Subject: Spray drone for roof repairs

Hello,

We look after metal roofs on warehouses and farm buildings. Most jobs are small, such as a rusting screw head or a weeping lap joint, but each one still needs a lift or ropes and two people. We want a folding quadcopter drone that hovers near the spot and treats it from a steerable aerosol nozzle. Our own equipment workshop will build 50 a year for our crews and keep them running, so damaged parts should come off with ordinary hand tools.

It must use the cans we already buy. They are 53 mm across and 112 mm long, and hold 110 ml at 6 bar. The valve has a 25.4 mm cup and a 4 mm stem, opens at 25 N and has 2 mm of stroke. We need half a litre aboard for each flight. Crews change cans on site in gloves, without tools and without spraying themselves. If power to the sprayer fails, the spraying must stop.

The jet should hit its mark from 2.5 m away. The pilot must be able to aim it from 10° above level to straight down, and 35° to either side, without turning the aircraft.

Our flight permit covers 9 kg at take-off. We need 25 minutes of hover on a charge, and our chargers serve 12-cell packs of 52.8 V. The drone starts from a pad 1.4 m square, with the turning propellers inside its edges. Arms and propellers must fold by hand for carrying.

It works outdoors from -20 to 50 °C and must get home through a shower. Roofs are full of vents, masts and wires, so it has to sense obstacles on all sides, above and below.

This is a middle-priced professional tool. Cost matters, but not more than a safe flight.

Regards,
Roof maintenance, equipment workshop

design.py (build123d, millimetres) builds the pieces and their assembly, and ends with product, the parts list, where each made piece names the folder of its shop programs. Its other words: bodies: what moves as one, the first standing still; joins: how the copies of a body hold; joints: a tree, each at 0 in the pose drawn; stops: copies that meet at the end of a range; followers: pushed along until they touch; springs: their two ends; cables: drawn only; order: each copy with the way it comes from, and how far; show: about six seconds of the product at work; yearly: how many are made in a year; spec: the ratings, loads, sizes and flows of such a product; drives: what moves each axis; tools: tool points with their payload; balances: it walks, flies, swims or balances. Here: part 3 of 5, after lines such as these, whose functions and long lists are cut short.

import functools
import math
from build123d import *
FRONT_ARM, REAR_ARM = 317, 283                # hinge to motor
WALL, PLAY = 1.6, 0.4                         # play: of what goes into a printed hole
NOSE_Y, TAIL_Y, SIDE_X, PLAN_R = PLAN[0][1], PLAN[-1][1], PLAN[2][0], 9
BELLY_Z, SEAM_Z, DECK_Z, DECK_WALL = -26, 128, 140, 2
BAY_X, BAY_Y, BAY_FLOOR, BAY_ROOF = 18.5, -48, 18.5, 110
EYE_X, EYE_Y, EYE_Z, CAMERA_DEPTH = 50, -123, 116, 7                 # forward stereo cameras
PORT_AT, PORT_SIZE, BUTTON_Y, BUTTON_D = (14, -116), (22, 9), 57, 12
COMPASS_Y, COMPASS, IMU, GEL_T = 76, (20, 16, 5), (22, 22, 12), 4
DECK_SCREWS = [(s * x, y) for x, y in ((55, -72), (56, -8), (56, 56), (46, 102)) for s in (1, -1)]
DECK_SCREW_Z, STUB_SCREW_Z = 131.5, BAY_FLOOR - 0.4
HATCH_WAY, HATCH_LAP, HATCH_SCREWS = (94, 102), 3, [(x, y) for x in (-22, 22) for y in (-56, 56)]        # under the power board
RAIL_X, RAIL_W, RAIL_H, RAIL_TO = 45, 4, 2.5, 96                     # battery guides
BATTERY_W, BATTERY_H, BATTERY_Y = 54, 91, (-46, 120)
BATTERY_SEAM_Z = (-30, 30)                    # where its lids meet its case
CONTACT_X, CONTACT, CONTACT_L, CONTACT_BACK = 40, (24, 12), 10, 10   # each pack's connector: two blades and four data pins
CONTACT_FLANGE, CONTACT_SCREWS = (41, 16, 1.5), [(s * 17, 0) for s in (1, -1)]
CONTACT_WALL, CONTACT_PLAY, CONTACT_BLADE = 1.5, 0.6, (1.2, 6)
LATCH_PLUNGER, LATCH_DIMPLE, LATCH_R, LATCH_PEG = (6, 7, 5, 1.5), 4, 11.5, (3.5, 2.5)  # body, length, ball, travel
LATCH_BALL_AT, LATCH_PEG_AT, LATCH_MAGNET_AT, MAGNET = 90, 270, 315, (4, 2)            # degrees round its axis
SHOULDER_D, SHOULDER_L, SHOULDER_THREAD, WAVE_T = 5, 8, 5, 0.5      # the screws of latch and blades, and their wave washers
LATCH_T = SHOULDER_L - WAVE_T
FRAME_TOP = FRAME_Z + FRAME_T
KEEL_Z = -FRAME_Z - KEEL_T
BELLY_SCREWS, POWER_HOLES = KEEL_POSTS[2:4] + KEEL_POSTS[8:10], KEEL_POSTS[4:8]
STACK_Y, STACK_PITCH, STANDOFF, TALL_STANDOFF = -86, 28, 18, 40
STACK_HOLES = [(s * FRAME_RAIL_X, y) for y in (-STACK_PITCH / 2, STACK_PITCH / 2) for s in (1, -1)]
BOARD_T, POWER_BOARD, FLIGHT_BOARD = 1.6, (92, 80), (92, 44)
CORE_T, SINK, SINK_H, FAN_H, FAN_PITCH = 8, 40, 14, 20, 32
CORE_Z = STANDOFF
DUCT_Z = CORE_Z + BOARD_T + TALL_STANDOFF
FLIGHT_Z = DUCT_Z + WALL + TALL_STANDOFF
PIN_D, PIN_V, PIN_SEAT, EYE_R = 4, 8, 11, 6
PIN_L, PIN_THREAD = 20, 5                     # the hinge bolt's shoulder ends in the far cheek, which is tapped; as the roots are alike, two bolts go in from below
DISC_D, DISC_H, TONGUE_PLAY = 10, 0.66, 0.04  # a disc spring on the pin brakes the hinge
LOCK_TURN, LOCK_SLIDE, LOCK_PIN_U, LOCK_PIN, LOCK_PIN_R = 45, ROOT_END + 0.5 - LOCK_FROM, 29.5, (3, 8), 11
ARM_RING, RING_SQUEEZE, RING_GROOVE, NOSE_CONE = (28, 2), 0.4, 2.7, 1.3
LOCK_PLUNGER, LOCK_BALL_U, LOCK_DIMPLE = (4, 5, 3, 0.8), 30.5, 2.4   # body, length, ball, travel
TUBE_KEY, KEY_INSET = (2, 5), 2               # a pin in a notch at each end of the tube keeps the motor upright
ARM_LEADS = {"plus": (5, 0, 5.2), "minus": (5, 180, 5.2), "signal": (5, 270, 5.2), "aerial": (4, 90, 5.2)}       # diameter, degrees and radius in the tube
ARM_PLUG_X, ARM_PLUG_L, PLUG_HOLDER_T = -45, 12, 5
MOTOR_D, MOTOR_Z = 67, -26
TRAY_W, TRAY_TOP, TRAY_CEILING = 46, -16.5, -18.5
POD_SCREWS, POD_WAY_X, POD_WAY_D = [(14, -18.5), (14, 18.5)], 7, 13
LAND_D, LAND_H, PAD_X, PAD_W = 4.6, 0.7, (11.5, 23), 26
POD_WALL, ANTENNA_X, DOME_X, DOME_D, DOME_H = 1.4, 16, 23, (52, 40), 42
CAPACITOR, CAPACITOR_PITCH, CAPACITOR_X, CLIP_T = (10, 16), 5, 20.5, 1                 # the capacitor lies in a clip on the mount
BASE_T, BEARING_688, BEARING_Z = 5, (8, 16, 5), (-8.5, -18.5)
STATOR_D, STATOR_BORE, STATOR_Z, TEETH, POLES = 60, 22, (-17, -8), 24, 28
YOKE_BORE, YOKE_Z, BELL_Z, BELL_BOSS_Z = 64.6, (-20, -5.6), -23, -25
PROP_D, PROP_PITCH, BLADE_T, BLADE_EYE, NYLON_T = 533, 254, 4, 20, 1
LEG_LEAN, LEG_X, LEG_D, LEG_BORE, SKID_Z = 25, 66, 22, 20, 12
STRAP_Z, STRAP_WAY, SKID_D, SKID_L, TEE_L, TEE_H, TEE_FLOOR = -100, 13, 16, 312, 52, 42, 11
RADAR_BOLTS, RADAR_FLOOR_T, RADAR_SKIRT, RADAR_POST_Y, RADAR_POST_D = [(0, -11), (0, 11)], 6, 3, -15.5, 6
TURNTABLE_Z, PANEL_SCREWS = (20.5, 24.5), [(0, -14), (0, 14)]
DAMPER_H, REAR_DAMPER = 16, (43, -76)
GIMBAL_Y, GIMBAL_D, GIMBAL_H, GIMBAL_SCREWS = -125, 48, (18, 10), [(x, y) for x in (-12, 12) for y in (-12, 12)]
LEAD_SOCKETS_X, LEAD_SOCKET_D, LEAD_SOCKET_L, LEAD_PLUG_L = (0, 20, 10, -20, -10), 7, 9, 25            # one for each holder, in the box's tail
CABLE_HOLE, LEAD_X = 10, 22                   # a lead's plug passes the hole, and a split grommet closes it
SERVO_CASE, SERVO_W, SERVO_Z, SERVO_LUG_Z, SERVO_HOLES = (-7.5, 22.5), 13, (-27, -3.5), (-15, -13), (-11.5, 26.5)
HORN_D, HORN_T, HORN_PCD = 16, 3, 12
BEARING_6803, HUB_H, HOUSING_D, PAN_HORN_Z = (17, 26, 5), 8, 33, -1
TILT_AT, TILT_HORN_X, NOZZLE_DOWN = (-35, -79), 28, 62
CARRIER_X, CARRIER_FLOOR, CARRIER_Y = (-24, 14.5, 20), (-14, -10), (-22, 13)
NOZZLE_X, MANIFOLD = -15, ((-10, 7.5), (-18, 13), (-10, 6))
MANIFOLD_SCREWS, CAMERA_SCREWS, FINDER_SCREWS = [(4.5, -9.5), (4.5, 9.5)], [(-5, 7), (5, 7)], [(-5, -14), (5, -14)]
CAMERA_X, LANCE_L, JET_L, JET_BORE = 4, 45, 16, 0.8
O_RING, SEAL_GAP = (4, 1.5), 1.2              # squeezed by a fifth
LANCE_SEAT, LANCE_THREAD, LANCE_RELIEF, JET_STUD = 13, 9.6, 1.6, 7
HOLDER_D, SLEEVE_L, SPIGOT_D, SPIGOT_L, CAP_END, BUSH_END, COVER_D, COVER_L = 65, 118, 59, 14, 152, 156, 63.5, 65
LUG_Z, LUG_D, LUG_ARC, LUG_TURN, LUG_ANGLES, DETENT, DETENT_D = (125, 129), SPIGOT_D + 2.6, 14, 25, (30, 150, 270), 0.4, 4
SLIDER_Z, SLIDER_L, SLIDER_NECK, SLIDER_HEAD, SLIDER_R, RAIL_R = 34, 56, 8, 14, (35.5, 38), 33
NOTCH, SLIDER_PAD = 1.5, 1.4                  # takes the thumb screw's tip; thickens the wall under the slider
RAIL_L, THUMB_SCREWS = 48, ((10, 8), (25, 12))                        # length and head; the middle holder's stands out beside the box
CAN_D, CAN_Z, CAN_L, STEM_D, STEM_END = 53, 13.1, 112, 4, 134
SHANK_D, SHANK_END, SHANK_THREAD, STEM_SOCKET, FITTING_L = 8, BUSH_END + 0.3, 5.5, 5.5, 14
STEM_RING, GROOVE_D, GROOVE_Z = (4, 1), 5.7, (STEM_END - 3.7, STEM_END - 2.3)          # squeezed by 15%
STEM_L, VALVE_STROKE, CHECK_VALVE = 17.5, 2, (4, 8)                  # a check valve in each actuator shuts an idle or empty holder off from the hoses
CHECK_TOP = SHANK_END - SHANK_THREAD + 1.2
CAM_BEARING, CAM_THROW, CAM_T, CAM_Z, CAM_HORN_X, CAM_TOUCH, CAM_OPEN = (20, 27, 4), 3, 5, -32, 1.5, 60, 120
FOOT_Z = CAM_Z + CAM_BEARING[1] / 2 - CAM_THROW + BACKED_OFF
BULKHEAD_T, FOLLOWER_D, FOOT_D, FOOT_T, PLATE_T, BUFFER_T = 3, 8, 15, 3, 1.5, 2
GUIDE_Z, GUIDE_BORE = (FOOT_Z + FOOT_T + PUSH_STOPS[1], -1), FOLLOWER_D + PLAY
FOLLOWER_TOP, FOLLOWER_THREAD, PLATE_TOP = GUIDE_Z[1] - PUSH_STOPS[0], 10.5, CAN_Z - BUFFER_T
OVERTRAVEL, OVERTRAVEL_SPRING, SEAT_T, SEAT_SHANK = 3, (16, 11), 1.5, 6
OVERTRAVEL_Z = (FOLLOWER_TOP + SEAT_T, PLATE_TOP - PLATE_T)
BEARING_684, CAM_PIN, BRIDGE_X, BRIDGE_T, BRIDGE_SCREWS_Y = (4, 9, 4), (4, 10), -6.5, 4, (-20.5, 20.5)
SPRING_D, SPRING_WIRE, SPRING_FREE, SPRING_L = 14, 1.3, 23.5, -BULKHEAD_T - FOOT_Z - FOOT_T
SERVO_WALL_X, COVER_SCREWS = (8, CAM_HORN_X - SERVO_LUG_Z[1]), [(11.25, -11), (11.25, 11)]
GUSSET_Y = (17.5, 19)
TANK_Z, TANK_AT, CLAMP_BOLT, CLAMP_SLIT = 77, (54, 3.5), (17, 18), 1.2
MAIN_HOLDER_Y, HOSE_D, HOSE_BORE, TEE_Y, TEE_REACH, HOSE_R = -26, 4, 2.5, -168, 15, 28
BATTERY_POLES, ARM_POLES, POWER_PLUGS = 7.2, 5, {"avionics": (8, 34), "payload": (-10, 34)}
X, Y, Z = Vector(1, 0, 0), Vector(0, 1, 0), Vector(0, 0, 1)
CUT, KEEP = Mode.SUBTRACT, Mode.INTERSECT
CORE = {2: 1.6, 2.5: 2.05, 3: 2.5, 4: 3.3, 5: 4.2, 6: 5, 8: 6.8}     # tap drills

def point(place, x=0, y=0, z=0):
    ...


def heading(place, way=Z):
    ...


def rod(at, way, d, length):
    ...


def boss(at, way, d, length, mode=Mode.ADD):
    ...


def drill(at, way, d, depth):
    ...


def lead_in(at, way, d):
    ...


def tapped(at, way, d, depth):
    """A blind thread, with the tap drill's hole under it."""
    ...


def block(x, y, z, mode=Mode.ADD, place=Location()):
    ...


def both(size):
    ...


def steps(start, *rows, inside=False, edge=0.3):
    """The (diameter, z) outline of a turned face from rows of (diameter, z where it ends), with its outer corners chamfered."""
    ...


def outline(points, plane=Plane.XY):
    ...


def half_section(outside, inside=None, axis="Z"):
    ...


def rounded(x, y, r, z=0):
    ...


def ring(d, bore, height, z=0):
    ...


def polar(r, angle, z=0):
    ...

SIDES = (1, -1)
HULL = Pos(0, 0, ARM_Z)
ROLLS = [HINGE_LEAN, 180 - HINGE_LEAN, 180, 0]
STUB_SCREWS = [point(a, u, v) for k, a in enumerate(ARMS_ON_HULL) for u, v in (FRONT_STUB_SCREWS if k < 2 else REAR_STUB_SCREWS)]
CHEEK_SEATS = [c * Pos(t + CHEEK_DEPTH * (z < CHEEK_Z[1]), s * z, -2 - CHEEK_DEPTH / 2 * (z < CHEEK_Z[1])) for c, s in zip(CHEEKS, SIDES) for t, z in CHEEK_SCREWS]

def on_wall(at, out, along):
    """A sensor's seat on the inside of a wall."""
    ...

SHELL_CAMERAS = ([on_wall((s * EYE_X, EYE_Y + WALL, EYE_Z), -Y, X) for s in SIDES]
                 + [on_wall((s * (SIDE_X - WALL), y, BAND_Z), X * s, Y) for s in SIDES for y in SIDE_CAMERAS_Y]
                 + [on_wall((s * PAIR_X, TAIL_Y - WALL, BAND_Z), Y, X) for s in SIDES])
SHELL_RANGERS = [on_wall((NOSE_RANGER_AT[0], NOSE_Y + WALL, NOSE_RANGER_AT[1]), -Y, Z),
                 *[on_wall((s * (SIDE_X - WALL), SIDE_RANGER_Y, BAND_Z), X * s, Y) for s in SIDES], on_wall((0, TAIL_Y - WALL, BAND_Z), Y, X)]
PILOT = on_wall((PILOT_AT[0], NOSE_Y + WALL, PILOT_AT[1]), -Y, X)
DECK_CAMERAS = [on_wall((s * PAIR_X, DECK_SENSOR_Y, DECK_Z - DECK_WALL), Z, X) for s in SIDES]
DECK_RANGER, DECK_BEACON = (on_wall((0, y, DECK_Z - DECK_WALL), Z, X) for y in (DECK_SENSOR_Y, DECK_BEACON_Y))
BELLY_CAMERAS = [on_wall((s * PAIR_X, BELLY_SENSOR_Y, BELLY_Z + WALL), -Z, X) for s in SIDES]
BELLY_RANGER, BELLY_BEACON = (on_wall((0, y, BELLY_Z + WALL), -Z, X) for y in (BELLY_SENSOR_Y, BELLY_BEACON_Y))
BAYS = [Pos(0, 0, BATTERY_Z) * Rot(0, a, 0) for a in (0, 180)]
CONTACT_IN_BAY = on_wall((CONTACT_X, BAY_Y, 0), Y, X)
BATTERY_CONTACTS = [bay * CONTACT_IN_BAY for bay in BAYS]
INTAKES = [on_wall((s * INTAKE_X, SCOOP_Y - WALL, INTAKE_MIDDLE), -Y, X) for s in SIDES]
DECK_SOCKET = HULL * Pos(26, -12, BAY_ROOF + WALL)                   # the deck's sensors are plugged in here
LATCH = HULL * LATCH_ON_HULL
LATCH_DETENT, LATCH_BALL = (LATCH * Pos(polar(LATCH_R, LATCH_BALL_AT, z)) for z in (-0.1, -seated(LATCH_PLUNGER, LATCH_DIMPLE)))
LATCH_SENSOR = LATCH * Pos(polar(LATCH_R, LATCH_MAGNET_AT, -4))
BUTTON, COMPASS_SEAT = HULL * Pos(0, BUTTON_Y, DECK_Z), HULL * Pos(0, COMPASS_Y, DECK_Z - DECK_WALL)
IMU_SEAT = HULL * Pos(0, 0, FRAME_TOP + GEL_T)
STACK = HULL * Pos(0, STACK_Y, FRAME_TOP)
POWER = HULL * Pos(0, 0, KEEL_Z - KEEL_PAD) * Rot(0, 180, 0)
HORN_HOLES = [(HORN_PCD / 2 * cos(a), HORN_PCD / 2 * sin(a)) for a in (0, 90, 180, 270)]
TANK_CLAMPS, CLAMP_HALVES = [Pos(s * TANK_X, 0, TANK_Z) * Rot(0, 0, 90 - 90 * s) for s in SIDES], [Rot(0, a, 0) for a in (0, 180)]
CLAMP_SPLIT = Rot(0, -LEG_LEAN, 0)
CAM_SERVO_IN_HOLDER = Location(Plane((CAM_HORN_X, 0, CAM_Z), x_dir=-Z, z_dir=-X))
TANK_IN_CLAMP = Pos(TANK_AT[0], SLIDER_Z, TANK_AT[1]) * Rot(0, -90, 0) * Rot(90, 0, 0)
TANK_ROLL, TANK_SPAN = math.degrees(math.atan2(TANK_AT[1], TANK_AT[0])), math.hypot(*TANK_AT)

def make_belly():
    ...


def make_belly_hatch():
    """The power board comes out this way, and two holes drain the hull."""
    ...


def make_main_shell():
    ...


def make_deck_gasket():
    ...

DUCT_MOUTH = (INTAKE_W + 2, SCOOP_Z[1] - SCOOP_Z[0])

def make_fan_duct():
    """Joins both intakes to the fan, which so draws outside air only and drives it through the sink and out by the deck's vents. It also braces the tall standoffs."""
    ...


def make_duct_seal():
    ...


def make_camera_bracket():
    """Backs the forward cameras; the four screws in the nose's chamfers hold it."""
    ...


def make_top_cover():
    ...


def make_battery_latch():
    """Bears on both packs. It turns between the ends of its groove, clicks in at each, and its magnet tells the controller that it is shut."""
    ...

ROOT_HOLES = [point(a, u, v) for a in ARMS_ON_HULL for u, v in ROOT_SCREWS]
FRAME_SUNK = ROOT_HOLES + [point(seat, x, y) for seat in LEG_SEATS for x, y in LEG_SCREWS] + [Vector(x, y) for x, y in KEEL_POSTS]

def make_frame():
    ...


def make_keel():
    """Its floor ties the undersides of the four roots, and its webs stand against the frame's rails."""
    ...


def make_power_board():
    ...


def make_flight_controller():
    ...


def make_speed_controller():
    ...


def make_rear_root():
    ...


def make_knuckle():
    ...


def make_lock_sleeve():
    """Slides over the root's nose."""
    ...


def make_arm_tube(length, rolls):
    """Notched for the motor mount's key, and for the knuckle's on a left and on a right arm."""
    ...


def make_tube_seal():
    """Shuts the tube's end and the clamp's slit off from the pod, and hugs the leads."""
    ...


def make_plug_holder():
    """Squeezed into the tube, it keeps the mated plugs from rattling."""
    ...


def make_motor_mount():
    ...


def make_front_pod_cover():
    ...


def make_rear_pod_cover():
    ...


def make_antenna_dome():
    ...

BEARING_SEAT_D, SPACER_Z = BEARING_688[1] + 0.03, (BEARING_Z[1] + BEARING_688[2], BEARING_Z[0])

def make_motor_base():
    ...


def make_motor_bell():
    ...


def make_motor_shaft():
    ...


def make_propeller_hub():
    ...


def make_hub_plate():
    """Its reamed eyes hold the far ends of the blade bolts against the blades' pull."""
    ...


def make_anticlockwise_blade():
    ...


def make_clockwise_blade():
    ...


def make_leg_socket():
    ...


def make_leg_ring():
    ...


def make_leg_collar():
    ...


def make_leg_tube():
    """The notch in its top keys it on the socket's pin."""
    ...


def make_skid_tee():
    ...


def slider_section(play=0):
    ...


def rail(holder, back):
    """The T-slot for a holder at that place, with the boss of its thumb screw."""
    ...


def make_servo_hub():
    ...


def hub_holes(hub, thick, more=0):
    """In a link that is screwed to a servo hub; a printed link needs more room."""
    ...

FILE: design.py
def make_nozzle_carrier():
    x0, x1, x2 = CARRIER_X
    with BuildPart() as p:
        extrude(rounded((x0, x2), CARRIER_Y, 1, CARRIER_FLOOR[0]), CARRIER_FLOOR[1] - CARRIER_FLOOR[0])
        with BuildSketch(Plane.YZ.offset(x1)):
            Circle(11)
            Rectangle(22, -CARRIER_FLOOR[1], align=(Align.CENTER, Align.MAX))
        extrude(amount=x2 - x1)
        hub_holes(Location(Plane((TILT_HORN_X, 0, 0), x_dir=Y, z_dir=-X)), x2 - x1)
        for x, y in MANIFOLD_SCREWS:
            drill((NOZZLE_X + x, y, CARRIER_FLOOR[0]), Z, 2.2, 4)
        for x, y in CAMERA_SCREWS + FINDER_SCREWS:
            drill((CAMERA_X + x, y, CARRIER_FLOOR[0]), Z, 2.2, 4)
        for x, y in FINDER_SCREWS:
            drill((CAMERA_X + x, y, CARRIER_FLOOR[1]), -Z, 4.2, 2.2)
        drill((NOZZLE_X, 0, CARRIER_FLOOR[0]), Z, 10, 4)
    return p.part


# mouths of the three M5 inlets, and the way into each
PORTS = [((MANIFOLD[0][0], 0, 0), X), ((0, MANIFOLD[1][1], 0), -Y), ((0, 0, MANIFOLD[2][0]), Z)]
PORT_WAYS = [2.5, 3, 2.8]
ELBOWS = [on_wall(PORTS[2][0], -Z, X), on_wall(PORTS[1][0], Y, -X)]


def make_manifold():
    with BuildPart() as p:
        extrude(rounded(*MANIFOLD[:2], 1.5, MANIFOLD[2][0]), MANIFOLD[2][1] - MANIFOLD[2][0])
        for (at, way), d in zip(PORTS, PORT_WAYS):
            tapped(at, way, 5, 5)
            drill(at, way, d, Vector(at).length)
        drill((0, MANIFOLD[1][0], 0), Y, 8, LANCE_THREAD + 1)
        drill((0, MANIFOLD[1][0], 0), Y, 7, LANCE_SEAT)              # its floor takes the O-ring
        drill((0, MANIFOLD[1][0], 0), Y, PORT_WAYS[1], -MANIFOLD[1][0])
        for x, y in MANIFOLD_SCREWS:
            tapped((x, y, MANIFOLD[2][0]), Z, 2, 4.5)
    return p.part


LANCE_TIP = SEAL_GAP - LANCE_SEAT
LANCE_OUTSIDE = [(6.4, LANCE_TIP), (6.8, LANCE_TIP + 0.2), (6.8, -LANCE_THREAD), (8, 0.6 - LANCE_THREAD), *steps(-LANCE_THREAD, (8, -LANCE_RELIEF), (6.6, 0), (10, LANCE_L), edge=0.5)[2:]]
LANCE_INSIDE = [(PORT_WAYS[1], LANCE_TIP), (PORT_WAYS[1], LANCE_L - JET_STUD - 2.7), (CORE[5], LANCE_L - JET_STUD - 2.5), (CORE[5], LANCE_L - JET_STUD), (5, LANCE_L - JET_STUD), (5, LANCE_L)]
JET_OUTSIDE = [*steps(-JET_STUD, (5, -1.5), (3.9, 0), (8, JET_L - 2), edge=0.4)[:-1], (5, JET_L)]
JET_INSIDE = [(2, -JET_STUD), (2, JET_L - 3), (JET_BORE, JET_L - 2.65), (JET_BORE, JET_L)]


def make_lance():
    with BuildPart() as p:
        revolve(half_section(LANCE_OUTSIDE, LANCE_INSIDE), Axis.Z)
    return p.part


def make_jet():
    with BuildPart() as p:
        revolve(half_section(JET_OUTSIDE, JET_INSIDE), Axis.Z)
    return p.part


# ---------------------------------------------------------------- can holders
def sector(d, z, turn, arc, mode):
    """A slice of ring from inside the spigot's wall out to d."""
    revolve(Rot(0, 0, turn) * half_section([(d, z[0]), (d, z[1])], [(SPIGOT_D - 1, z[0]), (SPIGOT_D - 1, z[1])]), Axis.Z, arc, mode=mode)

def make_holder_sleeve():
    bore, end, servo = HOLDER_D - 2.6, SLEEVE_L + SPIGOT_L, CAM_SERVO_IN_HOLDER
    with BuildPart() as p:
        revolve(half_section([(COVER_D - 3.4, -BULKHEAD_T), (COVER_D - 3.4, 0), (HOLDER_D - 1, 0), (HOLDER_D, 0.5), (HOLDER_D, SLEEVE_L), (SPIGOT_D, SLEEVE_L), (SPIGOT_D, end - 0.5), (SPIGOT_D - 1, end)],
                             [(GUIDE_BORE, -BULKHEAD_T), (GUIDE_BORE, GUIDE_Z[1]), (bore - 6, GUIDE_Z[1]), (bore, 2), (bore, SLEEVE_L - 5), (SPIGOT_D - 3, SLEEVE_L - 2), (SPIGOT_D - 3, end)]), Axis.Z)
        add(ring(SPRING_D - 2 * SPRING_WIRE - 0.6, GUIDE_BORE, -BULKHEAD_T - GUIDE_Z[0], GUIDE_Z[0]))
        for a in (0, 90, 180, 270):                                  # four supports centre the can
            r = CAN_D / 2 + 0.3
            extrude(Rot(0, 0, a) * outline([(bore / 2 + 0.3, 12), (bore / 2 + 0.3, SLEEVE_L - 3), (SPIGOT_D / 2 - 1.5, SLEEVE_L - 3), (r, SLEEVE_L - 12), (r, 18)], Plane.XZ), 0.7, both=True)
        for a in LUG_ANGLES:
            sector(LUG_D, LUG_Z, a - LUG_ARC / 2, LUG_ARC, Mode.ADD)
        with BuildSketch():                                          # a sickle under the slider
            Circle(bore / 2 + 0.2)
            with Locations((0, -3.6)):
                Circle(bore / 2 + 3.6 - SLIDER_PAD, mode=CUT)
        extrude(amount=SLIDER_Z + SLIDER_L / 2 + 6)
        back, front = SLIDER_Z - SLIDER_L / 2, SLIDER_Z + SLIDER_L / 2
        loft([Pos(0, 0, z) * slider_section(play) for z, play in ((back, 0), (front - 3, 0), (front, -0.7))], ruled=True)
        block(both(SLIDER_HEAD + 5), (HOLDER_D / 2 - 1.8, SLIDER_R[1] + 1.5), (back, SLIDER_Z - RAIL_L / 2))       # stops at the rail's end, with the notch under the thumb screw
        for s in SIDES:
            block((s * (SLIDER_HEAD / 2 - NOTCH), s * SLIDER_HEAD), SLIDER_R, (SLIDER_Z - 1.9, SLIDER_Z + 1.9), CUT)
        block(SERVO_WALL_X, both(29), (WALL - COVER_L, -BULKHEAD_T))
        block((SERVO_WALL_X[0], SERVO_WALL_X[0] + 2), both(2 * GUSSET_Y[1]), (CAM_Z - 14, -BULKHEAD_T))
        for s in SIDES:
            extrude(outline([(BRIDGE_X, CAM_Z), (BRIDGE_X, -BULKHEAD_T), (SERVO_WALL_X[0], -BULKHEAD_T), (SERVO_WALL_X[0], CAM_Z - 14)], Plane.XZ.offset(s * sum(GUSSET_Y) / 2)), (GUSSET_Y[1] - GUSSET_Y[0]) / 2, both=True)
        for y in BRIDGE_SCREWS_Y:
            boss((BRIDGE_X, y, CAM_Z), X, 5.6, SERVO_WALL_X[0] - BRIDGE_X)
            drill((BRIDGE_X, y, CAM_Z), X, 1.7, 7)
        block((SERVO_CASE[0] - 0.2, SERVO_CASE[1] + 0.2), both(SERVO_W + 0.5), (-20, 0), CUT, servo)
        drill(point(servo), X, HORN_D + 0.6, 20)
        for x in SERVO_HOLES:
            drill(point(servo, x, 0, SERVO_LUG_Z[1]), -X, 1.7, 7)
        for x, y in COVER_SCREWS:
            drill((x, y, WALL - COVER_L), Z, 1.7, 9)
    return p.part


def make_holder_cap():
    way, slot = SHANK_D + 0.3, LUG_ARC + 1.5
    with BuildPart() as room:
        boss((0, 0, SLEEVE_L), Z, SPIGOT_D + PLAY, CAP_END - 2.5 - SLEEVE_L)
        fillet(room.edges().sort_by(Axis.Z)[-1], 7)
    with BuildPart() as p:
        boss((0, 0, SLEEVE_L), Z, HOLDER_D, CAP_END - SLEEVE_L)
        fillet(p.edges().sort_by(Axis.Z)[-1], 9)
        add(room.part, mode=CUT)
        lead_in((0, 0, SLEEVE_L), Z, SPIGOT_D + PLAY)
        # the pressing bush, against which the actuator stands
        revolve(half_section([(14, STEM_END + 2), (14, CAP_END - 1), (24, CAP_END - 1), (22, BUSH_END)], [(way, STEM_END + 2), (way, BUSH_END)]), Axis.Z)
        drill((0, 0, STEM_END), Z, way, BUSH_END - STEM_END)
        lead_in((0, 0, STEM_END + 2), Z, way)
        for a in LUG_ANGLES:                                         # bayonet, with a bump that each lug clicks over
            sector(LUG_D + PLAY, (LUG_Z[0] - 0.25, LUG_Z[1] + 0.3), a - slot / 2, slot + LUG_TURN, CUT)
            sector(LUG_D + PLAY, (SLEEVE_L, LUG_Z[1]), a + LUG_TURN - slot / 2, slot, CUT)
            bump = point(Rot(0, 0, a + LUG_ARC / 2 + 2.6), (LUG_D + DETENT_D) / 2 - DETENT, 0, LUG_Z[0] - 1)
            add(rod(bump, Z, DETENT_D, LUG_Z[1] - LUG_Z[0] + 2) & rod((0, 0, SLEEVE_L), Z, HOLDER_D - 1, SPIGOT_L))
    return p.part


def make_holder_rear_cover():
    with BuildPart() as p:
        boss((0, 0, -COVER_L), Z, COVER_D, COVER_L)
        fillet(p.edges().sort_by(Axis.Z)[0], 3.5)
        revolve(half_section([(COVER_D - 7, WALL - COVER_L), (COVER_D - 3, WALL + 2 - COVER_L), (COVER_D - 3, 0)]), Axis.Z, mode=CUT)
        for x, y in COVER_SCREWS:
            drill((x, y, -COVER_L), Z, 2.4, WALL)
        drill((LEAD_X, 0, -COVER_L), Z, CABLE_HOLE, WALL)
    return p.part


CAM_SHOULDER, CAM_SCREWS, CAM_PIN_HOLE = (CAM_BEARING[0] + 2, CAM_T - CAM_BEARING[2]), HORN_HOLES[1::2], CAM_PIN[0] + 0.03
CAM_OUTSIDE = [(CAM_SHOULDER[0], 0), *steps(0, CAM_SHOULDER, (CAM_BEARING[0] + 0.01, CAM_T))[2:]]


def make_cam():
    """The eccentric inside the track's bearing; origin on the servo's axis."""
    with BuildPart() as p:
        revolve(Pos(CAM_THROW, 0, 0) * half_section(CAM_OUTSIDE), Axis((CAM_THROW, 0, 0), Z))
        for x, y in CAM_SCREWS:
            drill((x, y, 0), Z, 2.2, CAM_T)
        drill((0, 0, 0), Z, CAM_PIN_HOLE, CAM_T)
    return p.part


BRIDGE_SEAT_D, BRIDGE_HOLE = BEARING_684[1] + 0.03, 2.8             # wide holes let the bridge centre itself on the cam's pin


def make_cam_bridge():
    with BuildPart() as p:
        with BuildSketch():
            Circle(BEARING_684[1] / 2 + 2.5)
            SlotCenterToCenter(BRIDGE_SCREWS_Y[1] - BRIDGE_SCREWS_Y[0], 8)
            Circle(BRIDGE_SEAT_D / 2, mode=CUT)
            with Locations(*[(y, 0) for y in BRIDGE_SCREWS_Y]):
                Circle(BRIDGE_HOLE / 2, mode=CUT)
        extrude(amount=BRIDGE_T)
    return p.part


FOLLOWER_OUTSIDE = steps(FOOT_Z, (FOOT_D, FOOT_Z + FOOT_T), (FOLLOWER_D, FOLLOWER_TOP))
SEAT_OUTSIDE = steps(FOLLOWER_TOP, (OVERTRAVEL_SPRING[0] + 1, OVERTRAVEL_Z[0]), (OVERTRAVEL_SPRING[1] - 0.4, OVERTRAVEL_Z[1] - OVERTRAVEL), (SEAT_SHANK, PLATE_TOP))
SEAT_INSIDE = [(3.2, FOLLOWER_TOP), (3.2, PLATE_TOP)]


def make_spring_seat():
    """The push plate slides on its shank, between its shoulder and the washer on its end."""
    with BuildPart() as p:
        revolve(half_section(SEAT_OUTSIDE, SEAT_INSIDE), Axis.Z)
    return p.part


def make_follower():
    with BuildPart() as p:
        revolve(half_section(FOLLOWER_OUTSIDE), Axis.Z)
        tapped((0, 0, FOLLOWER_TOP), -Z, 3, FOLLOWER_THREAD)
    return p.part


def make_push_plate():
    with BuildPart() as p:
        with BuildSketch():
            Circle(CAN_D / 2 - 0.5)
            Circle(SEAT_SHANK / 2 + 0.15, mode=CUT)
        extrude(amount=PLATE_T)
    return p.part


def make_buffer():
    return ring(CAN_D - 1, 42, BUFFER_T)


STEM_MOUTH, STEM_SEAT_D = STEM_END - STEM_SOCKET, STEM_D + 0.1
ACTUATOR_OUTSIDE = steps(STEM_MOUTH, (9, STEM_END), (14, STEM_END + 2), (SHANK_D, SHANK_END))
ACTUATOR_INSIDE = [(STEM_SEAT_D + 1.6, STEM_MOUTH), (STEM_SEAT_D, STEM_MOUTH + 0.8), (STEM_SEAT_D, GROOVE_Z[0]), (GROOVE_D, GROOVE_Z[0]), (GROOVE_D, GROOVE_Z[1]), (STEM_SEAT_D, GROOVE_Z[1]), (STEM_SEAT_D, STEM_END),
                   (2, STEM_END), (2, CHECK_TOP - CHECK_VALVE[1]), (CHECK_VALVE[0], CHECK_TOP - CHECK_VALVE[1]), (CHECK_VALVE[0], SHANK_END - SHANK_THREAD - 2.1), (CORE[5], SHANK_END - SHANK_THREAD - 2.1),
                   (CORE[5], SHANK_END - SHANK_THREAD), (5, SHANK_END - SHANK_THREAD), (5, SHANK_END)]


def make_actuator():
    """Slips over the 4 mm stem of an aerosol valve and seals on it with an O-ring. Its flange and its fitting keep it in the cap, and the fitting shuts the check valve in."""
    with BuildPart() as p:
        revolve(half_section(ACTUATOR_OUTSIDE, ACTUATOR_INSIDE), Axis.Z)
    return p.part


def make_return_spring():
    return ring(SPRING_D, SPRING_D - 2 * SPRING_WIRE, SPRING_L)


def make_tank_clamp():
    """A slit collar round the leg, with a rail on each side."""
    y, z = CLAMP_BOLT
    web, hub = [(7, -24), (14.5, -11), (14.5, 11), (7, 24)], [(4, -14), (10, -11), (14.5, -5), (14.5, 5), (10, 11), (4, 14)]
    with BuildPart() as p:
        extrude(CLAMP_SPLIT * outline(web + [(-u, -v) for u, v in web], Plane.XZ), RAIL_L / 2, both=True)
        extrude(CLAMP_SPLIT * outline(hub + [(-u, -v) for u, v in hub]), 24, both=True)
        for half in CLAMP_HALVES:
            split = half * CLAMP_SPLIT
            drill(point(split, 0, y, z), heading(split, X), 3.4, 20)
            drill(point(split, 6.3, y, z), heading(split, X), 6.5, 20)
            drill(point(split, 0, y, -z), heading(split, X), 4, 20)
            block((HOLDER_D, TANK_AT[0] - RAIL_R), both(80), both(80), CUT, half)
            rail(half * TANK_IN_CLAMP, SLIDER_R[1] + 7)
        drill(point(CLAMP_SPLIT, z=-30), heading(CLAMP_SPLIT), LEG_D, 60)
        lead_in(point(CLAMP_SPLIT, z=24), heading(CLAMP_SPLIT, -Z), LEG_D)
        block(both(CLAMP_SLIT), (3 - RAIL_L / 2, 40), both(80), CUT, CLAMP_SPLIT)
    return p.part


# ---------------------------------------------------------------- bought parts
def make_screw(kind, d, length):
    head, high = {"cap": {2: (3.8, 2), 3: (5.5, 3)}, "button": {3: (5.7, 1.65), 4: (7.6, 2.2)}, "sunk": {3: (6.7, 0)}, "tapping": {2.2: (4.2, 1.8), 2.9: (5.5, 2.4)}}[kind][d]
    tip = [(0.2 * d, -length), (d, 0.8 * d - length)] if kind == "tapping" else [(0.76 * d, -length), (d, 0.12 * d - length)]
    top = {"cap": [(d, 0), (head, 0), (head, 0.9 * high), (0.9 * head, high)], "sunk": [(d, -1.86), (head, 0)]}.get(kind, [(d, 0), (head, 0), (head, 0.2 * high), (0.85 * head, 0.6 * high), (0.55 * head, high)])
    with BuildPart() as p:
        revolve(half_section(tip + top), Axis.Z)
        with BuildSketch(Plane.XY.offset(high)):
            RegularPolygon(0.36 * d, 6)
        extrude(amount=-0.4 * d, mode=CUT)
    return p.part


def make_shoulder_screw():
    with BuildPart() as p:
        revolve(half_section(steps(-SHOULDER_L - SHOULDER_THREAD, (4, -SHOULDER_L), (SHOULDER_D, 0), (8, 4), edge=0.25)), Axis.Z)
        with BuildSketch(Plane.XY.offset(4)):
            RegularPolygon(1.25, 6, major_radius=False)
        extrude(amount=-2, mode=CUT)
    return p.part


def make_hinge_bolt():
    with BuildPart() as p:
        revolve(half_section(steps(-PIN_L - PIN_THREAD, (3, -PIN_L), (PIN_D, 0), (7, 3), edge=0.25)), Axis.Z)
        with BuildSketch(Plane.XY.offset(3)):
            RegularPolygon(1, 6, major_radius=False)
        extrude(amount=-1.5, mode=CUT)
    return p.part


def make_o_ring(size):
    with BuildPart() as p:
        Torus(sum(size) / 2, size[1] / 2)
    return p.part


THUMB_TIP = -SLIDER_HEAD / 2 - NOTCH


def make_thumb_screw(length, head):
    neck = THUMB_TIP + length
    with BuildPart() as p:
        revolve(half_section(steps(THUMB_TIP, (3, neck), (5, neck + 2), (head, neck + 8))), Axis.Z)
    return p.part


def make_plunger(d, length, ball, travel):
    """Origin on its nose, whose rolled lip keeps the ball in. Its body is oversize for a reamed hole."""
    lip = 2 * math.sqrt(travel * (ball - travel))
    with BuildPart() as p:
        revolve(half_section([(d - 0.5, -length), (d + 0.06, 0.25 - length), (d + 0.06, 0)], [(0, -length), (0, -ball), (ball + 0.06, -ball), (ball + 0.06, -0.4 * travel), (lip, 0)]), Axis.Z)
    return p.part


def make_ball(d):
    with BuildPart() as p:
        Sphere(d / 2)
    return p.part


def make_standoff(length):
    with BuildPart() as p:
        with BuildSketch():
            RegularPolygon(2.75, 6, major_radius=False)
        extrude(amount=length)
        boss((0, 0, 0), -Z, 3, 6)
        drill((0, 0, length), -Z, 3, 7)
    return p.part


def make_grooved_pin(d, length):
    """Smooth where it runs in the track; the swaged grooves of its outer half bite into the hole."""
    with BuildPart() as p:
        revolve(half_section([(d - 0.6, 0), (d, 0.3), (d, length / 2), (d + 0.09, length / 2 + 1), (d + 0.09, length - 0.3), (d - 0.6, length)]), Axis.Z)
    return p.part


def make_check_valve():
    d, length = CHECK_VALVE
    with BuildPart() as p:
        revolve(half_section([(d - 0.4, -length), (d + 0.02, 0.8 - length), (d + 0.02, 0)], [(1.6, -length), (1.6, 0)]), Axis.Z)
    return p.part


def make_arm_socket(d):
    with BuildPart() as p:
        revolve(half_section(steps(-2, (d, ARM_PLUG_L - 2), edge=0.5)), Axis.Z)
        drill((0, 0, ARM_PLUG_L - 2), -Z, d - 1.5, 6)
    return p.part


def make_arm_plug(d):
    with BuildPart() as p:
        revolve(half_section(steps(ARM_PLUG_L - 8, (d - 1.5, ARM_PLUG_L - 2), (d, 2 * ARM_PLUG_L - 2))), Axis.Z)
    return p.part


def make_capacitor_clip():
    r = CAPACITOR[0] / 2
    with BuildPart() as p:
        with BuildSketch():
            Circle(r + 0.8)
            with Locations((0, r + CLIP_T)):
                Rectangle(2 * r, 2 * CLIP_T, align=(Align.CENTER, Align.MAX))
            Circle(r, mode=CUT)
            Rectangle(2 * r - 0.8, 2 * r, align=(Align.CENTER, Align.MAX), mode=CUT)
        extrude(amount=4, both=True)
    return p.part


def make_deck_socket():
    with BuildPart() as p:
        extrude(rounded(both(12), both(22), 1.5), 7)
        block(both(5), both(18), (2, 7), CUT)
    return p.part


def make_deck_plug():
    with BuildPart() as p:
        block(both(5), both(18), (2, 7))
        extrude(rounded(both(7), both(20), 1, 7), 4)
    return p.part


def make_bearing_ring(size, outer):
    bore, d, width = size
    middle = bore + (d - bore) * 0.32
    with BuildPart() as p:
        revolve(half_section(steps(0, (d, width)), [(middle + 0.3, 0), (middle + 0.3, width)]) if outer else half_section([(middle, 0), (middle, width)], steps(0, (bore, width), inside=True)), Axis.Z)
    return p.part


def make_dowel(d, length):
    with BuildPart() as p:
        revolve(half_section(steps(0, (d, length), edge=min(d / 10, 0.3))), Axis.Z)
    return p.part


def make_stator():
    z0, z1 = STATOR_Z
    with BuildPart() as p:
        with BuildSketch(Plane.XY.offset(z0)):
            Circle(STATOR_D / 2)
            with PolarLocations(STATOR_D / 2 - 5, TEETH, start_angle=180 / TEETH):
                Rectangle(12, 1.1, mode=CUT)
            Circle(STATOR_BORE / 2, mode=CUT)
        extrude(amount=z1 - z0)
        with BuildSketch(Plane.XY.offset(z0 - 2)):
            with PolarLocations(STATOR_D / 2 - 6.5, TEETH):
                RectangleRounded(9.5, 3.8, 1.2)
        extrude(amount=z1 - z0 + 4)
    return p.part


def make_magnet_ring():
    with BuildPart() as p:
        with BuildSketch(Plane.XY.offset(STATOR_Z[0] - 0.5)):
            with PolarLocations(STATOR_D / 2 + 1.4, POLES):
                Rectangle(2.1, 5.2)
        extrude(amount=STATOR_Z[1] - STATOR_Z[0] + 1)
        add(ring(MOTOR_D, YOKE_BORE, YOKE_Z[1] - YOKE_Z[0], YOKE_Z[0]))
    return p.part


def make_grommet(hole, wall, bore, collar=0.8):
    with BuildPart() as p:
        revolve(half_section(steps(-0.8, (hole + 2, 0), (hole, wall), (hole + 2, wall + collar), edge=0.2), steps(-0.8, (bore, wall + collar), inside=True, edge=0.2)), Axis.Z)
    return p.part


def make_thermal_pad():
    """As it is squeezed under the transistors."""
    with BuildPart() as p:
        block(PAD_X, both(PAD_W), (0, LAND_H))
    return p.part


def make_servo_case():
    with BuildPart() as p:
        extrude(rounded(SERVO_CASE, both(SERVO_W), 1.5, SERVO_Z[0]), SERVO_Z[1] - SERVO_Z[0])
        extrude(rounded((SERVO_HOLES[0] - 3, SERVO_HOLES[1] + 3), both(SERVO_W - 2), 1.5, SERVO_LUG_Z[0]), SERVO_LUG_Z[1] - SERVO_LUG_Z[0])
        for x in SERVO_HOLES:
            drill((x, 0, SERVO_LUG_Z[0]), Z, 2.4, 2)
        drill((0, 0, SERVO_Z[1]), -Z, 6.1, 8)
    return p.part


def make_servo_horn():
    with BuildPart() as p:
        boss((0, 0, 0), -Z, HORN_D, HORN_T)
        boss((0, 0, 0), -Z, 6, 11.4)
        for x, y in HORN_HOLES:
            drill((x, y, 0), -Z, 2, HORN_T)
    return p.part


def make_can():
    top, floor = CAN_Z + CAN_L, STEM_END - STEM_L - VALVE_STROKE
    with BuildPart() as p:
        revolve(half_section([(CAN_D - 2, CAN_Z), (CAN_D, CAN_Z + 1.5), (CAN_D, top - 20), (CAN_D - 4, top - 13), (40, top - 7), (31, top - 4), (32.6, top - 2), (31, top)],
                             [(0, CAN_Z + 8), (0, floor), (STEM_D + 0.1, floor), (STEM_D + 0.1, top - 1), (10, top - 1), (11, top - 5), (24, top - 5), (25.4, top)]), Axis.Z)
        revolve(half_section([(44, CAN_Z), (34, CAN_Z + 5), (14, CAN_Z + 8)]), Axis.Z, mode=CUT)
    return p.part


def make_tank_hose():
    start = SLIDER_Z - (SHANK_END + FITTING_L - 10) - TEE_Y
    with BuildPart() as p:
        with BuildLine() as path:
            FilletPolyline((TEE_REACH - 10, 0), (TANK_SPAN, 0), (TANK_SPAN, start), radius=HOSE_R)
        with BuildSketch(Plane.YZ.offset(TEE_REACH - 10)):
            Circle(HOSE_D / 2)
            Circle(HOSE_BORE / 2, mode=CUT)
        sweep(path=path.line)
    return p.part


def push_in_port(at, way, length):
    """Body and release ring of a 4 mm push-in port, from its root outward."""
    boss(at, way, 9.5, length - 2)
    boss(at, way, 6.5, length)
    boss(Vector(at) + way * (length - 1), way, 9, 1)


def make_hose_tee():
    with BuildPart() as p:
        for way in (X, -X, -Y):
            push_in_port((0, 0, 0) if way != -Y else (0, -1, 0), way, TEE_REACH - (way == -Y))
        for way in (X, -X, -Y):
            drill((0, 0, 0), way, HOSE_BORE, TEE_REACH)
            drill(way * TEE_REACH, -way, HOSE_D, 10)
    return p.part


def make_straight_fitting():
    with BuildPart() as p:
        push_in_port((0, 0, 0), Z, FITTING_L)
        boss((0, 0, 0), -Z, 5, 4)
        drill((0, 0, -4), Z, HOSE_BORE, FITTING_L + 4)
        drill((0, 0, FITTING_L), -Z, HOSE_D, 10)
    return p.part


def make_elbow_fitting():
    with BuildPart() as p:
        boss((0, 0, 0), Z, 8, 17)
        boss((0, 0, 0), -Z, 5, 4)
        push_in_port((2, 0, 12), X, 13)
        drill((0, 0, -4), Z, HOSE_BORE, 17)
        drill((0, 0, 12), X, HOSE_BORE - 0.2, 15)
        drill((15, 0, 12), -X, HOSE_D, 10)
    return p.part


def make_aiming_camera():
    with BuildPart() as p:
        extrude(rounded(both(20), (CARRIER_Y[0], CARRIER_Y[1] - 1), 2), 21)
        chamfer(p.faces().sort_by(Axis.Z)[-1].edges(), 1)
        boss((0, CARRIER_Y[0], 10.5), -Y, 14, 5)
        for x, y in CAMERA_SCREWS:
            drill((x, y, 0), Z, 2, 5)
    return p.part


def make_range_finder():
    with BuildPart() as p:
        extrude(rounded(both(20), (CARRIER_Y[0] - 4, -5), 2), -12)
        for x in (-5, 5):
            drill((x, CARRIER_Y[0] - 4, -6), Y, 7, 1)
        for x, y in FINDER_SCREWS:
            drill((x, y, 0), -Z, 2, 5)
    return p.part


def make_lens_module(barrel, proud, body, depth):
    """A camera or lamp that stands with its shoulder on the inside of a wall."""
    with BuildPart() as p:
        revolve(half_section([(body, -depth), (body, 0), (barrel, 0), (barrel, proud), (barrel - 2, proud), (barrel - 3, proud - 0.8), (barrel / 3, proud - 0.2)]), Axis.Z)
    return p.part


def make_ranger():
    with BuildPart() as p:
        extrude(rounded(both(27), both(13), 3), -6)
        extrude(rounded(both(24), both(10), 4.9), 2.6)
        for s in SIDES:
            drill((s * 6.5, 0, 2.6), -Z, 7.5, 0.8)
    return p.part


def make_pod_light():
    with BuildPart() as p:
        extrude(rounded(both(27), both(13), 4), 2.5)
        chamfer(p.faces().sort_by(Axis.Z)[-1].edges(), 1)
        block(both(22), both(9), (-4, 0))
    return p.part


def make_radio_antenna():
    with BuildPart() as p:
        revolve(half_section(steps(-62, (6, 0))), Axis.Z)
    return p.part


def make_satellite_antenna():
    with BuildPart() as p:
        revolve(half_section(steps(-5, (10, 0), (DOME_D[0] - 3.6, 3), (28, 34))), Axis.Z)
    return p.part


CONTACT_BLADES = [Pos(s * BATTERY_POLES / 2, 0, 0) for s in SIDES]


def contact_section(z, more=0):
    return rounded(both(CONTACT[0] + 2 * more), both(CONTACT[1] + 2 * more), 1, z)


def make_battery():
    """Origin at mid-height, beside the pack. Its pocket has more play than its rails, and a lead-in."""
    x0, x1, (y0, y1), top = BAY_X + 0.5, BAY_X + 0.5 + BATTERY_W, BATTERY_Y, BATTERY_H / 2
    face = y0 - BAY_Y
    with BuildPart() as p:
        extrude(outline([(x0, y0), (x1 - 12, y0), (x1, y0 + 26), (x1, y1 - 6), (x1 - 6, y1), (x0, y1)]), top, both=True)
        fillet(p.edges().filter_by(Axis.Z), 3)
        chamfer(p.edges().filter_by(Plane.XY), 1.5)
        for s in SIDES:
            block((RAIL_X - RAIL_W / 2 - 0.25, RAIL_X + RAIL_W / 2 + 0.25), (y0, RAIL_TO + 1), (s * top, s * (top - RAIL_H)), CUT)
            block((x0 + 8, x1 - 12), (y1 - 3, y1), (s * 22, s * 34), CUT)          # grips
        loft([CONTACT_IN_BAY * contact_section(z, more) for z, more in ((face, CONTACT_PLAY + 1), (face + 1, CONTACT_PLAY), (CONTACT_L + 1, CONTACT_PLAY))], ruled=True, mode=CUT)
        extrude(CONTACT_IN_BAY * contact_section(face + 1, -CONTACT_WALL - CONTACT_PLAY), CONTACT_L - face)
        for place in CONTACT_BLADES:                                 # its sprung sockets grip the blades
            w = CONTACT_BLADE[0] / 2 + 0.02
            half = [(w + 0.8, face + 1), (w, face + 2.5), (w, CONTACT_L)]
            extrude(CONTACT_IN_BAY * place * outline(half + [(-x, z) for x, z in half[::-1]], Plane.XZ), CONTACT[1] / 2, both=True, mode=CUT)
        for x, y in CONTACT_SCREWS:
            drill(point(CONTACT_IN_BAY, x, y, face), Y, 8, 4)
        block((x1 - 1, x1), (y1 - 24, y1 - 10), both(40), CUT)
        for z in BATTERY_SEAM_Z:
            block((x1 - 0.8, x1), (y0, y1), (z - 0.6, z + 0.6), CUT)
    return p.part


def make_contact_blade():
    t, h = CONTACT_BLADE
    with BuildPart() as p:
        block(both(t), both(h), (1 - CONTACT_BACK, CONTACT_L - 1))
        chamfer(p.faces().sort_by(Axis.Z)[-1].edges(), 0.45)
        block(both(t), both(CONTACT[1]), (1 - CONTACT_BACK, 4 - CONTACT_BACK))         # solder tail
    return p.part


def make_battery_contact():
    """Origin on the bay's wall, which its flange presses on when a pack goes in."""
    blade = make_contact_blade()
    with BuildPart() as p:
        extrude(contact_section(-CONTACT_BACK), CONTACT_BACK + CONTACT_L)
        chamfer(p.faces().sort_by(Axis.Z)[-1].edges(), 0.8)
        extrude(rounded(both(CONTACT_FLANGE[0]), both(CONTACT_FLANGE[1]), 2), CONTACT_FLANGE[2])
        extrude(contact_section(CONTACT_FLANGE[2], -CONTACT_WALL), CONTACT_L, mode=CUT)
        add([place * blade for place in CONTACT_BLADES], mode=CUT)
        for x, y in CONTACT_SCREWS:
            drill((x, y, 0), Z, 3.2, CONTACT_FLANGE[2])
    return p.part


def make_module(w, l, h):
    """A small cased unit or a pad, standing on z = 0."""
    with BuildPart() as p:
        extrude(rounded(both(w), both(l), 1.5), h)
    return p.part


def make_power_button():
    with BuildPart() as p:
        revolve(half_section(steps(-10, (BUTTON_D, 0), (BUTTON_D + 3, 1.5), edge=0.4)), Axis.Z)
    return p.part


def make_lead_socket():
    with BuildPart() as p:
        revolve(half_section(steps(-LEAD_SOCKET_L, (LEAD_SOCKET_D, 0), (LEAD_SOCKET_D + 1.5, 1.5), (6, 7))), Axis.Z)
    return p.part


def make_lead_plug():
    with BuildPart() as p:
        revolve(half_section(steps(1.5, (LEAD_SOCKET_D + 1, LEAD_PLUG_L - 8), (5, LEAD_PLUG_L), edge=0.5)), Axis.Z)
        drill((0, 0, 1.5), Z, 6, 5.5)
    return p.part


def make_core_module():
    with BuildPart() as p:
        extrude(rounded(both(FLIGHT_BOARD[0]), both(FLIGHT_BOARD[1]), 3), BOARD_T)
        extrude(rounded(both(68), both(FLIGHT_BOARD[1] - 2), 2), CORE_T)
        for x, y in STACK_HOLES:
            drill((x, y, 0), Z, 3.2, BOARD_T)
    return p.part


FAN_SCREWS = [(s * FAN_PITCH / 2, s * FAN_PITCH / 2) for s in SIDES]


def make_heat_sink():
    with BuildPart() as p:
        block(both(SINK), both(SINK), (0, SINK_H))
        for k in range(-3, 4):
            block(both(SINK), (3.8 * k - 1.3, 3.8 * k + 1.3), (2.5, SINK_H), CUT)
        for x, y in FAN_SCREWS:
            drill((x, y, SINK_H), -Z, 3, 8)
    return p.part


def make_fan():
    with BuildPart() as p:
        with BuildSketch():
            RectangleRounded(SINK, SINK, 3)
            Circle(SINK / 2 - 1.5, mode=CUT)
            Circle(9)
            with PolarLocations(13.5, 7):
                Rectangle(11, 1.2, rotation=20)
            with Locations(*FAN_SCREWS):
                Circle(1.7, mode=CUT)
        extrude(amount=FAN_H)
    return p.part


def make_scanner_drive():
    with BuildPart() as p:
        boss((0, 0, 0), Z, 48, 20)
        drill((0, 0, 20), -Z, 10.1, 12)
        for x, y in RADAR_BOLTS:
            drill((x, y, 0), Z, 3, 7.5)
    return p.part


def make_turntable():
    with BuildPart() as p:
        boss((0, 0, 8.1), Z, 10, 13)
        boss((0, 0, TURNTABLE_Z[0]), Z, 48, TURNTABLE_Z[1] - TURNTABLE_Z[0])
        for x, y in PANEL_SCREWS:
            drill((x, y, TURNTABLE_Z[0]), Z, 3, 5)
    return p.part


def make_radar_panel():
    with BuildPart() as p:
        extrude(rounded(both(20), both(40), 4), 2)
        extrude(rounded(both(56), both(14), 2), 70)
        for x, y in PANEL_SCREWS:
            drill((x, y, 0), Z, 3.4, 2)
    return p.part


def make_gimbal_socket():
    with BuildPart() as p:
        revolve(half_section(steps(-GIMBAL_H[0], (GIMBAL_D + 2, -9), (GIMBAL_D - 4, 0), edge=0.8)), Axis.Z)
        drill((0, 0, -GIMBAL_H[0]), Z, 36, 6)
        extrude(rounded(both(11), (-GIMBAL_D / 2 - 5, -GIMBAL_D / 2 + 3), 2, -GIMBAL_H[0] + 1), 14)       # release button
        for x, y in GIMBAL_SCREWS:
            drill((x, y, 0), -Z, 3, 7)
    return p.part


def make_gimbal_plug():
    with BuildPart() as p:
        revolve(half_section(steps(-sum(GIMBAL_H), (GIMBAL_D - 2, -GIMBAL_H[0]), (36, 6 - GIMBAL_H[0]), edge=0.6)), Axis.Z)
        for x, y in GIMBAL_SCREWS:
            drill((x, y, -sum(GIMBAL_H)), Z, 3, 7)
    return p.part


def make_damper():
    with BuildPart() as p:
        with Locations((0, 0, -DAMPER_H / 2)):
            Sphere(7)
        boss((0, 0, 0), -Z, 9, DAMPER_H)
        drill((0, 0, 0), -Z, 3, 6)
        drill((0, 0, -DAMPER_H), Z, 3, 6)
    return p.part


def make_cable_strap():
    with BuildPart() as p:
        with BuildSketch():
            Circle(LEG_D / 2 + 1.2)
            with Locations((STRAP_WAY, 0)):
                Circle(4)
            make_hull()
            Circle(LEG_D / 2, mode=CUT)
            with Locations((STRAP_WAY, 0)):
                Circle(2.7, mode=CUT)
        extrude(amount=6, both=True)
    return p.part


def make_skid_cap():
    with BuildPart() as p:
        boss((0, 0, -20), Z, 2 * SKID_Z, 24)
        fillet(p.edges().filter_by(GeomType.CIRCLE), 3)
        drill((0, 0, 0), -Z, SKID_D - 0.5, 20)
    return p.part


if __name__ == "__main__":
    DOWN, ALONG = Rot(180, 0, 0), Rot(0, 90, 0)
    cap2 = {length: make_screw("cap", 2, length) for length in (6, 8, 14)}
    cap3 = {length: make_screw("cap", 3, length) for length in (10, 12, 14, 18, 20, 25)}
    sunk = {length: make_screw("sunk", 3, length) for length in (8, 16)}
    button, shaft_screw = make_screw("button", 3, 8), make_screw("button", 4, 6)
    board_screw = make_screw("button", 3, 6)
    small_tapping, short_tapping, tapping = make_screw("tapping", 2.2, 9.5), make_screw("tapping", 2.2, 6.5), make_screw("tapping", 2.9, 9.5)
    servo_screw, o_ring = make_screw("tapping", 2.2, 8), make_o_ring(STEM_RING)
    insert, standoff, tall_standoff = ring(4, 3, 4, -4), make_standoff(STANDOFF), make_standoff(TALL_STANDOFF)
    camera, ranger, beacon = make_lens_module(9, 3, 13, CAMERA_DEPTH), make_ranger(), make_lens_module(12, 4.5, 16, 5)
    rear_root, knuckle, hinge_bolt, lock_sleeve = make_rear_root(), make_knuckle(), make_hinge_bolt(), make_lock_sleeve()
    front_tube, rear_tube, motor_mount = make_arm_tube(FRONT_ARM, ROLLS[:2]), make_arm_tube(REAR_ARM, ROLLS[2:]), make_motor_mount()
    lock_pin, tube_key, lock_plunger, lock_ball = make_grooved_pin(*LOCK_PIN), make_dowel(*TUBE_KEY), make_plunger(*LOCK_PLUNGER), make_ball(LOCK_PLUNGER[2])
    disc_spring, tube_seal, capacitor = ring(DISC_D, PIN_D + 0.2, DISC_H), make_tube_seal(), make_dowel(*CAPACITOR)
    arm_ring, capacitor_clip, plug_holder, duct_seal = make_o_ring(ARM_RING), make_capacitor_clip(), make_plug_holder(), make_duct_seal()
    arm_sockets, arm_plugs = ({name: make(d) for name, (d, _, _) in ARM_LEADS.items()} for make in (make_arm_socket, make_arm_plug))
    front_pod, rear_pod, dome, pod_light = make_front_pod_cover(), make_rear_pod_cover(), make_antenna_dome(), make_pod_light()
    radio_antenna, satellite_antenna, esc, thermal_pad = make_radio_antenna(), make_satellite_antenna(), make_speed_controller(), make_thermal_pad()
    motor_base, stator, magnet_ring, bell, shaft = make_motor_base(), make_stator(), make_magnet_ring(), make_motor_bell(), make_motor_shaft()
    motor_rings, head_rings, cam_rings, pin_rings = ([make_bearing_ring(size, outer) for outer in (True, False)] for size in (BEARING_688, BEARING_6803, CAM_BEARING, BEARING_684))

    spacer, battery, intake_filter = ring(10, BEARING_688[0] + 0.1, SPACER_Z[1] - SPACER_Z[0], SPACER_Z[0]), make_battery(), make_module(*DUCT_MOUTH, 0.5)
    hub, hub_plate, blades = make_propeller_hub(), make_hub_plate(), {1: make_anticlockwise_blade(), -1: make_clockwise_blade()}
    shoulder_screw, nylon_washer, wave_washer, shaft_washer = make_shoulder_screw(), ring(10, 5.3, NYLON_T), ring(10, 5.3, WAVE_T), ring(12, 4.3, 1)
    leg_socket, leg_ring, leg_collar, leg_tube, dowel = make_leg_socket(), make_leg_ring(), make_leg_collar(), make_leg_tube(), make_dowel(3, 28)
    skid_tee, skid_tube, skid_cap, strap = make_skid_tee(), ring(SKID_D, SKID_D - 2, SKID_L, -SKID_L / 2), make_skid_cap(), make_cable_strap()
    servo_case, servo_horn, servo_hub, damper = make_servo_case(), make_servo_horn(), make_servo_hub(), make_damper()
    contact, contact_blade = make_battery_contact(), make_contact_blade()
    sleeve, holder_cap, rear_cover, cam, follower = make_holder_sleeve(), make_holder_cap(), make_holder_rear_cover(), make_cam(), make_follower()
    push_plate, buffer, spring, can, stem = make_push_plate(), make_buffer(), make_return_spring(), make_can(), ring(STEM_D, 2, STEM_L, STEM_END - STEM_L)
    spring_seat, overtravel_spring, plate_washer, plate_screw = make_spring_seat(), ring(*OVERTRAVEL_SPRING, OVERTRAVEL_Z[1] - OVERTRAVEL_Z[0]), ring(9, 3.2, 0.8), make_screw("button", 3, 20)
    cam_bridge, cam_pin, check_valve = make_cam_bridge(), make_dowel(*CAM_PIN), make_check_valve()
    actuator, tank_clamp, thumb_screw, tank_hose, hose_tee = make_actuator(), make_tank_clamp(), make_thumb_screw(*THUMB_SCREWS[0]), make_tank_hose(), make_hose_tee()
    elbow, fitting, grommet = make_elbow_fitting(), make_straight_fitting(), make_grommet(POD_WAY_D, TRAY_TOP - TRAY_CEILING, 9, 4)
    cable_grommet, lead_grommet, lead_socket, lead_plug = make_grommet(CABLE_HOLE, WALL, 5.5), make_grommet(CABLE_HOLE, WALL, 2.5), make_lead_socket(), make_lead_plug()
    assembly = Compound(children=[
        HULL * make_frame(),  # Frame-1
        HULL * make_keel(),  # Keel-1
        *[HULL * Pos(v.X, v.Y, KEEL_Z) * DOWN * button for v in ROOT_HOLES],  # Keel screw
        HULL * make_belly(),  # Belly-1
        HULL * Pos(0, 0, BELLY_Z) * make_belly_hatch(),  # Belly hatch-1
        *[HULL * Pos(x, y, BELLY_Z - WALL) * DOWN * tapping for x, y in HATCH_SCREWS],  # Hatch screw
        HULL * make_main_shell(),  # Main shell-1
        HULL * make_top_cover(),  # Top cover-1
        HULL * make_deck_gasket(),  # Deck gasket-1
        DECK_SOCKET * make_deck_socket(),  # Deck socket-1
        DECK_SOCKET * make_deck_plug(),  # Deck plug-1
        HULL * make_camera_bracket(),  # Camera bracket-1
        *[HULL * Pos(v.X, v.Y, FRAME_TOP) * sunk[16] for v in FRAME_SUNK],  # Frame screw
        *[HULL * Pos(v.X, v.Y, STUB_SCREW_Z) * sunk[8] for v in STUB_SCREWS],  # Shell screw
        *[HULL * Pos(x, y, KEEL_Z - 2) * DOWN * button for x, y in BELLY_SCREWS],  # Belly screw
        *[HULL * Pos(x, y, DECK_SCREW_Z) * tapping for x, y in DECK_SCREWS],  # Deck screw
        *[HULL * place * short_tapping for place in CHEEK_SEATS],  # Cheek screw
        POWER * make_power_board(),  # Power board-1
        *[POWER * Pos(x, y, BOARD_T) * button for x, y in POWER_HOLES],  # Power board screw
        IMU_SEAT * make_module(*IMU[:2], -GEL_T),  # Gel pad-1
        IMU_SEAT * make_module(*IMU),  # Inertial module-1
        COMPASS_SEAT * DOWN * make_module(*COMPASS),  # Compass-1
        BUTTON * make_power_button(),  # Power button-1
        *[HULL * place * intake_filter for place in INTAKES],  # Intake filter
        *[HULL * place * duct_seal for place in INTAKES],  # Duct seal
        *[STACK * Pos(x, y) * standoff for x, y in STACK_HOLES],  # Stack standoff
        *[STACK * Pos(x, y, z) * tall_standoff for z in (CORE_Z + BOARD_T, DUCT_Z + WALL) for x, y in STACK_HOLES],  # Tall standoff
        STACK * Pos(0, 0, FLIGHT_Z) * make_flight_controller(),  # Flight controller-1
        STACK * Pos(0, 0, CORE_Z) * make_core_module(),  # Vision computer-1
        STACK * make_fan_duct(),  # Fan duct-1
        *[STACK * Pos(x, y, FLIGHT_Z + BOARD_T) * board_screw for x, y in STACK_HOLES],  # Stack screw
        STACK * Pos(0, 0, CORE_Z + CORE_T) * make_heat_sink(),  # Heat sink-1
        STACK * Pos(0, 0, CORE_Z + CORE_T + SINK_H) * make_fan(),  # Fan-1
        *[STACK * Pos(x, y, CORE_Z + CORE_T + SINK_H + FAN_H) * cap3[25] for x, y in FAN_SCREWS],  # Fan screw
        *[HULL * place * camera for place in SHELL_CAMERAS + DECK_CAMERAS + BELLY_CAMERAS],  # Vision camera
        *[HULL * place * ranger for place in SHELL_RANGERS + [DECK_RANGER, BELLY_RANGER]],  # Infrared ranger
        *[HULL * place * beacon for place in (DECK_BEACON, BELLY_BEACON)],  # Beacon
        HULL * PILOT * make_lens_module(19, 4, 23, EYE_Y - NOSE_Y + CAMERA_DEPTH),  # Pilot camera-1
        *[HULL * place * contact for place in BATTERY_CONTACTS],  # Battery contact
        *[HULL * place * pole * contact_blade for place in BATTERY_CONTACTS for pole in CONTACT_BLADES],  # Contact blade
        *[HULL * place * Pos(x, y, CONTACT_FLANGE[2]) * tapping for place in BATTERY_CONTACTS for x, y in CONTACT_SCREWS],  # Contact screw
        HULL * BAYS[0] * battery,  # Left battery-1
        HULL * BAYS[1] * battery,  # Right battery-1
        LATCH * make_battery_latch(),  # Battery latch-1
        LATCH * ring(5, 4, 6, -6),  # Latch insert-1
        LATCH * Pos(0, 0, LATCH_T) * wave_washer,  # Latch washer-1
        LATCH * Pos(0, 0, SHOULDER_L) * shoulder_screw,  # Latch screw-1
        LATCH_DETENT * make_plunger(*LATCH_PLUNGER),  # Latch plunger-1
        LATCH_BALL * make_ball(LATCH_PLUNGER[2]),  # Latch ball-1
        LATCH * Pos(polar(LATCH_R, LATCH_MAGNET_AT, 0.3)) * make_dowel(*MAGNET),  # Latch magnet-1
        LATCH_SENSOR * DOWN * make_module(6, 6, 3),  # Latch sensor-1
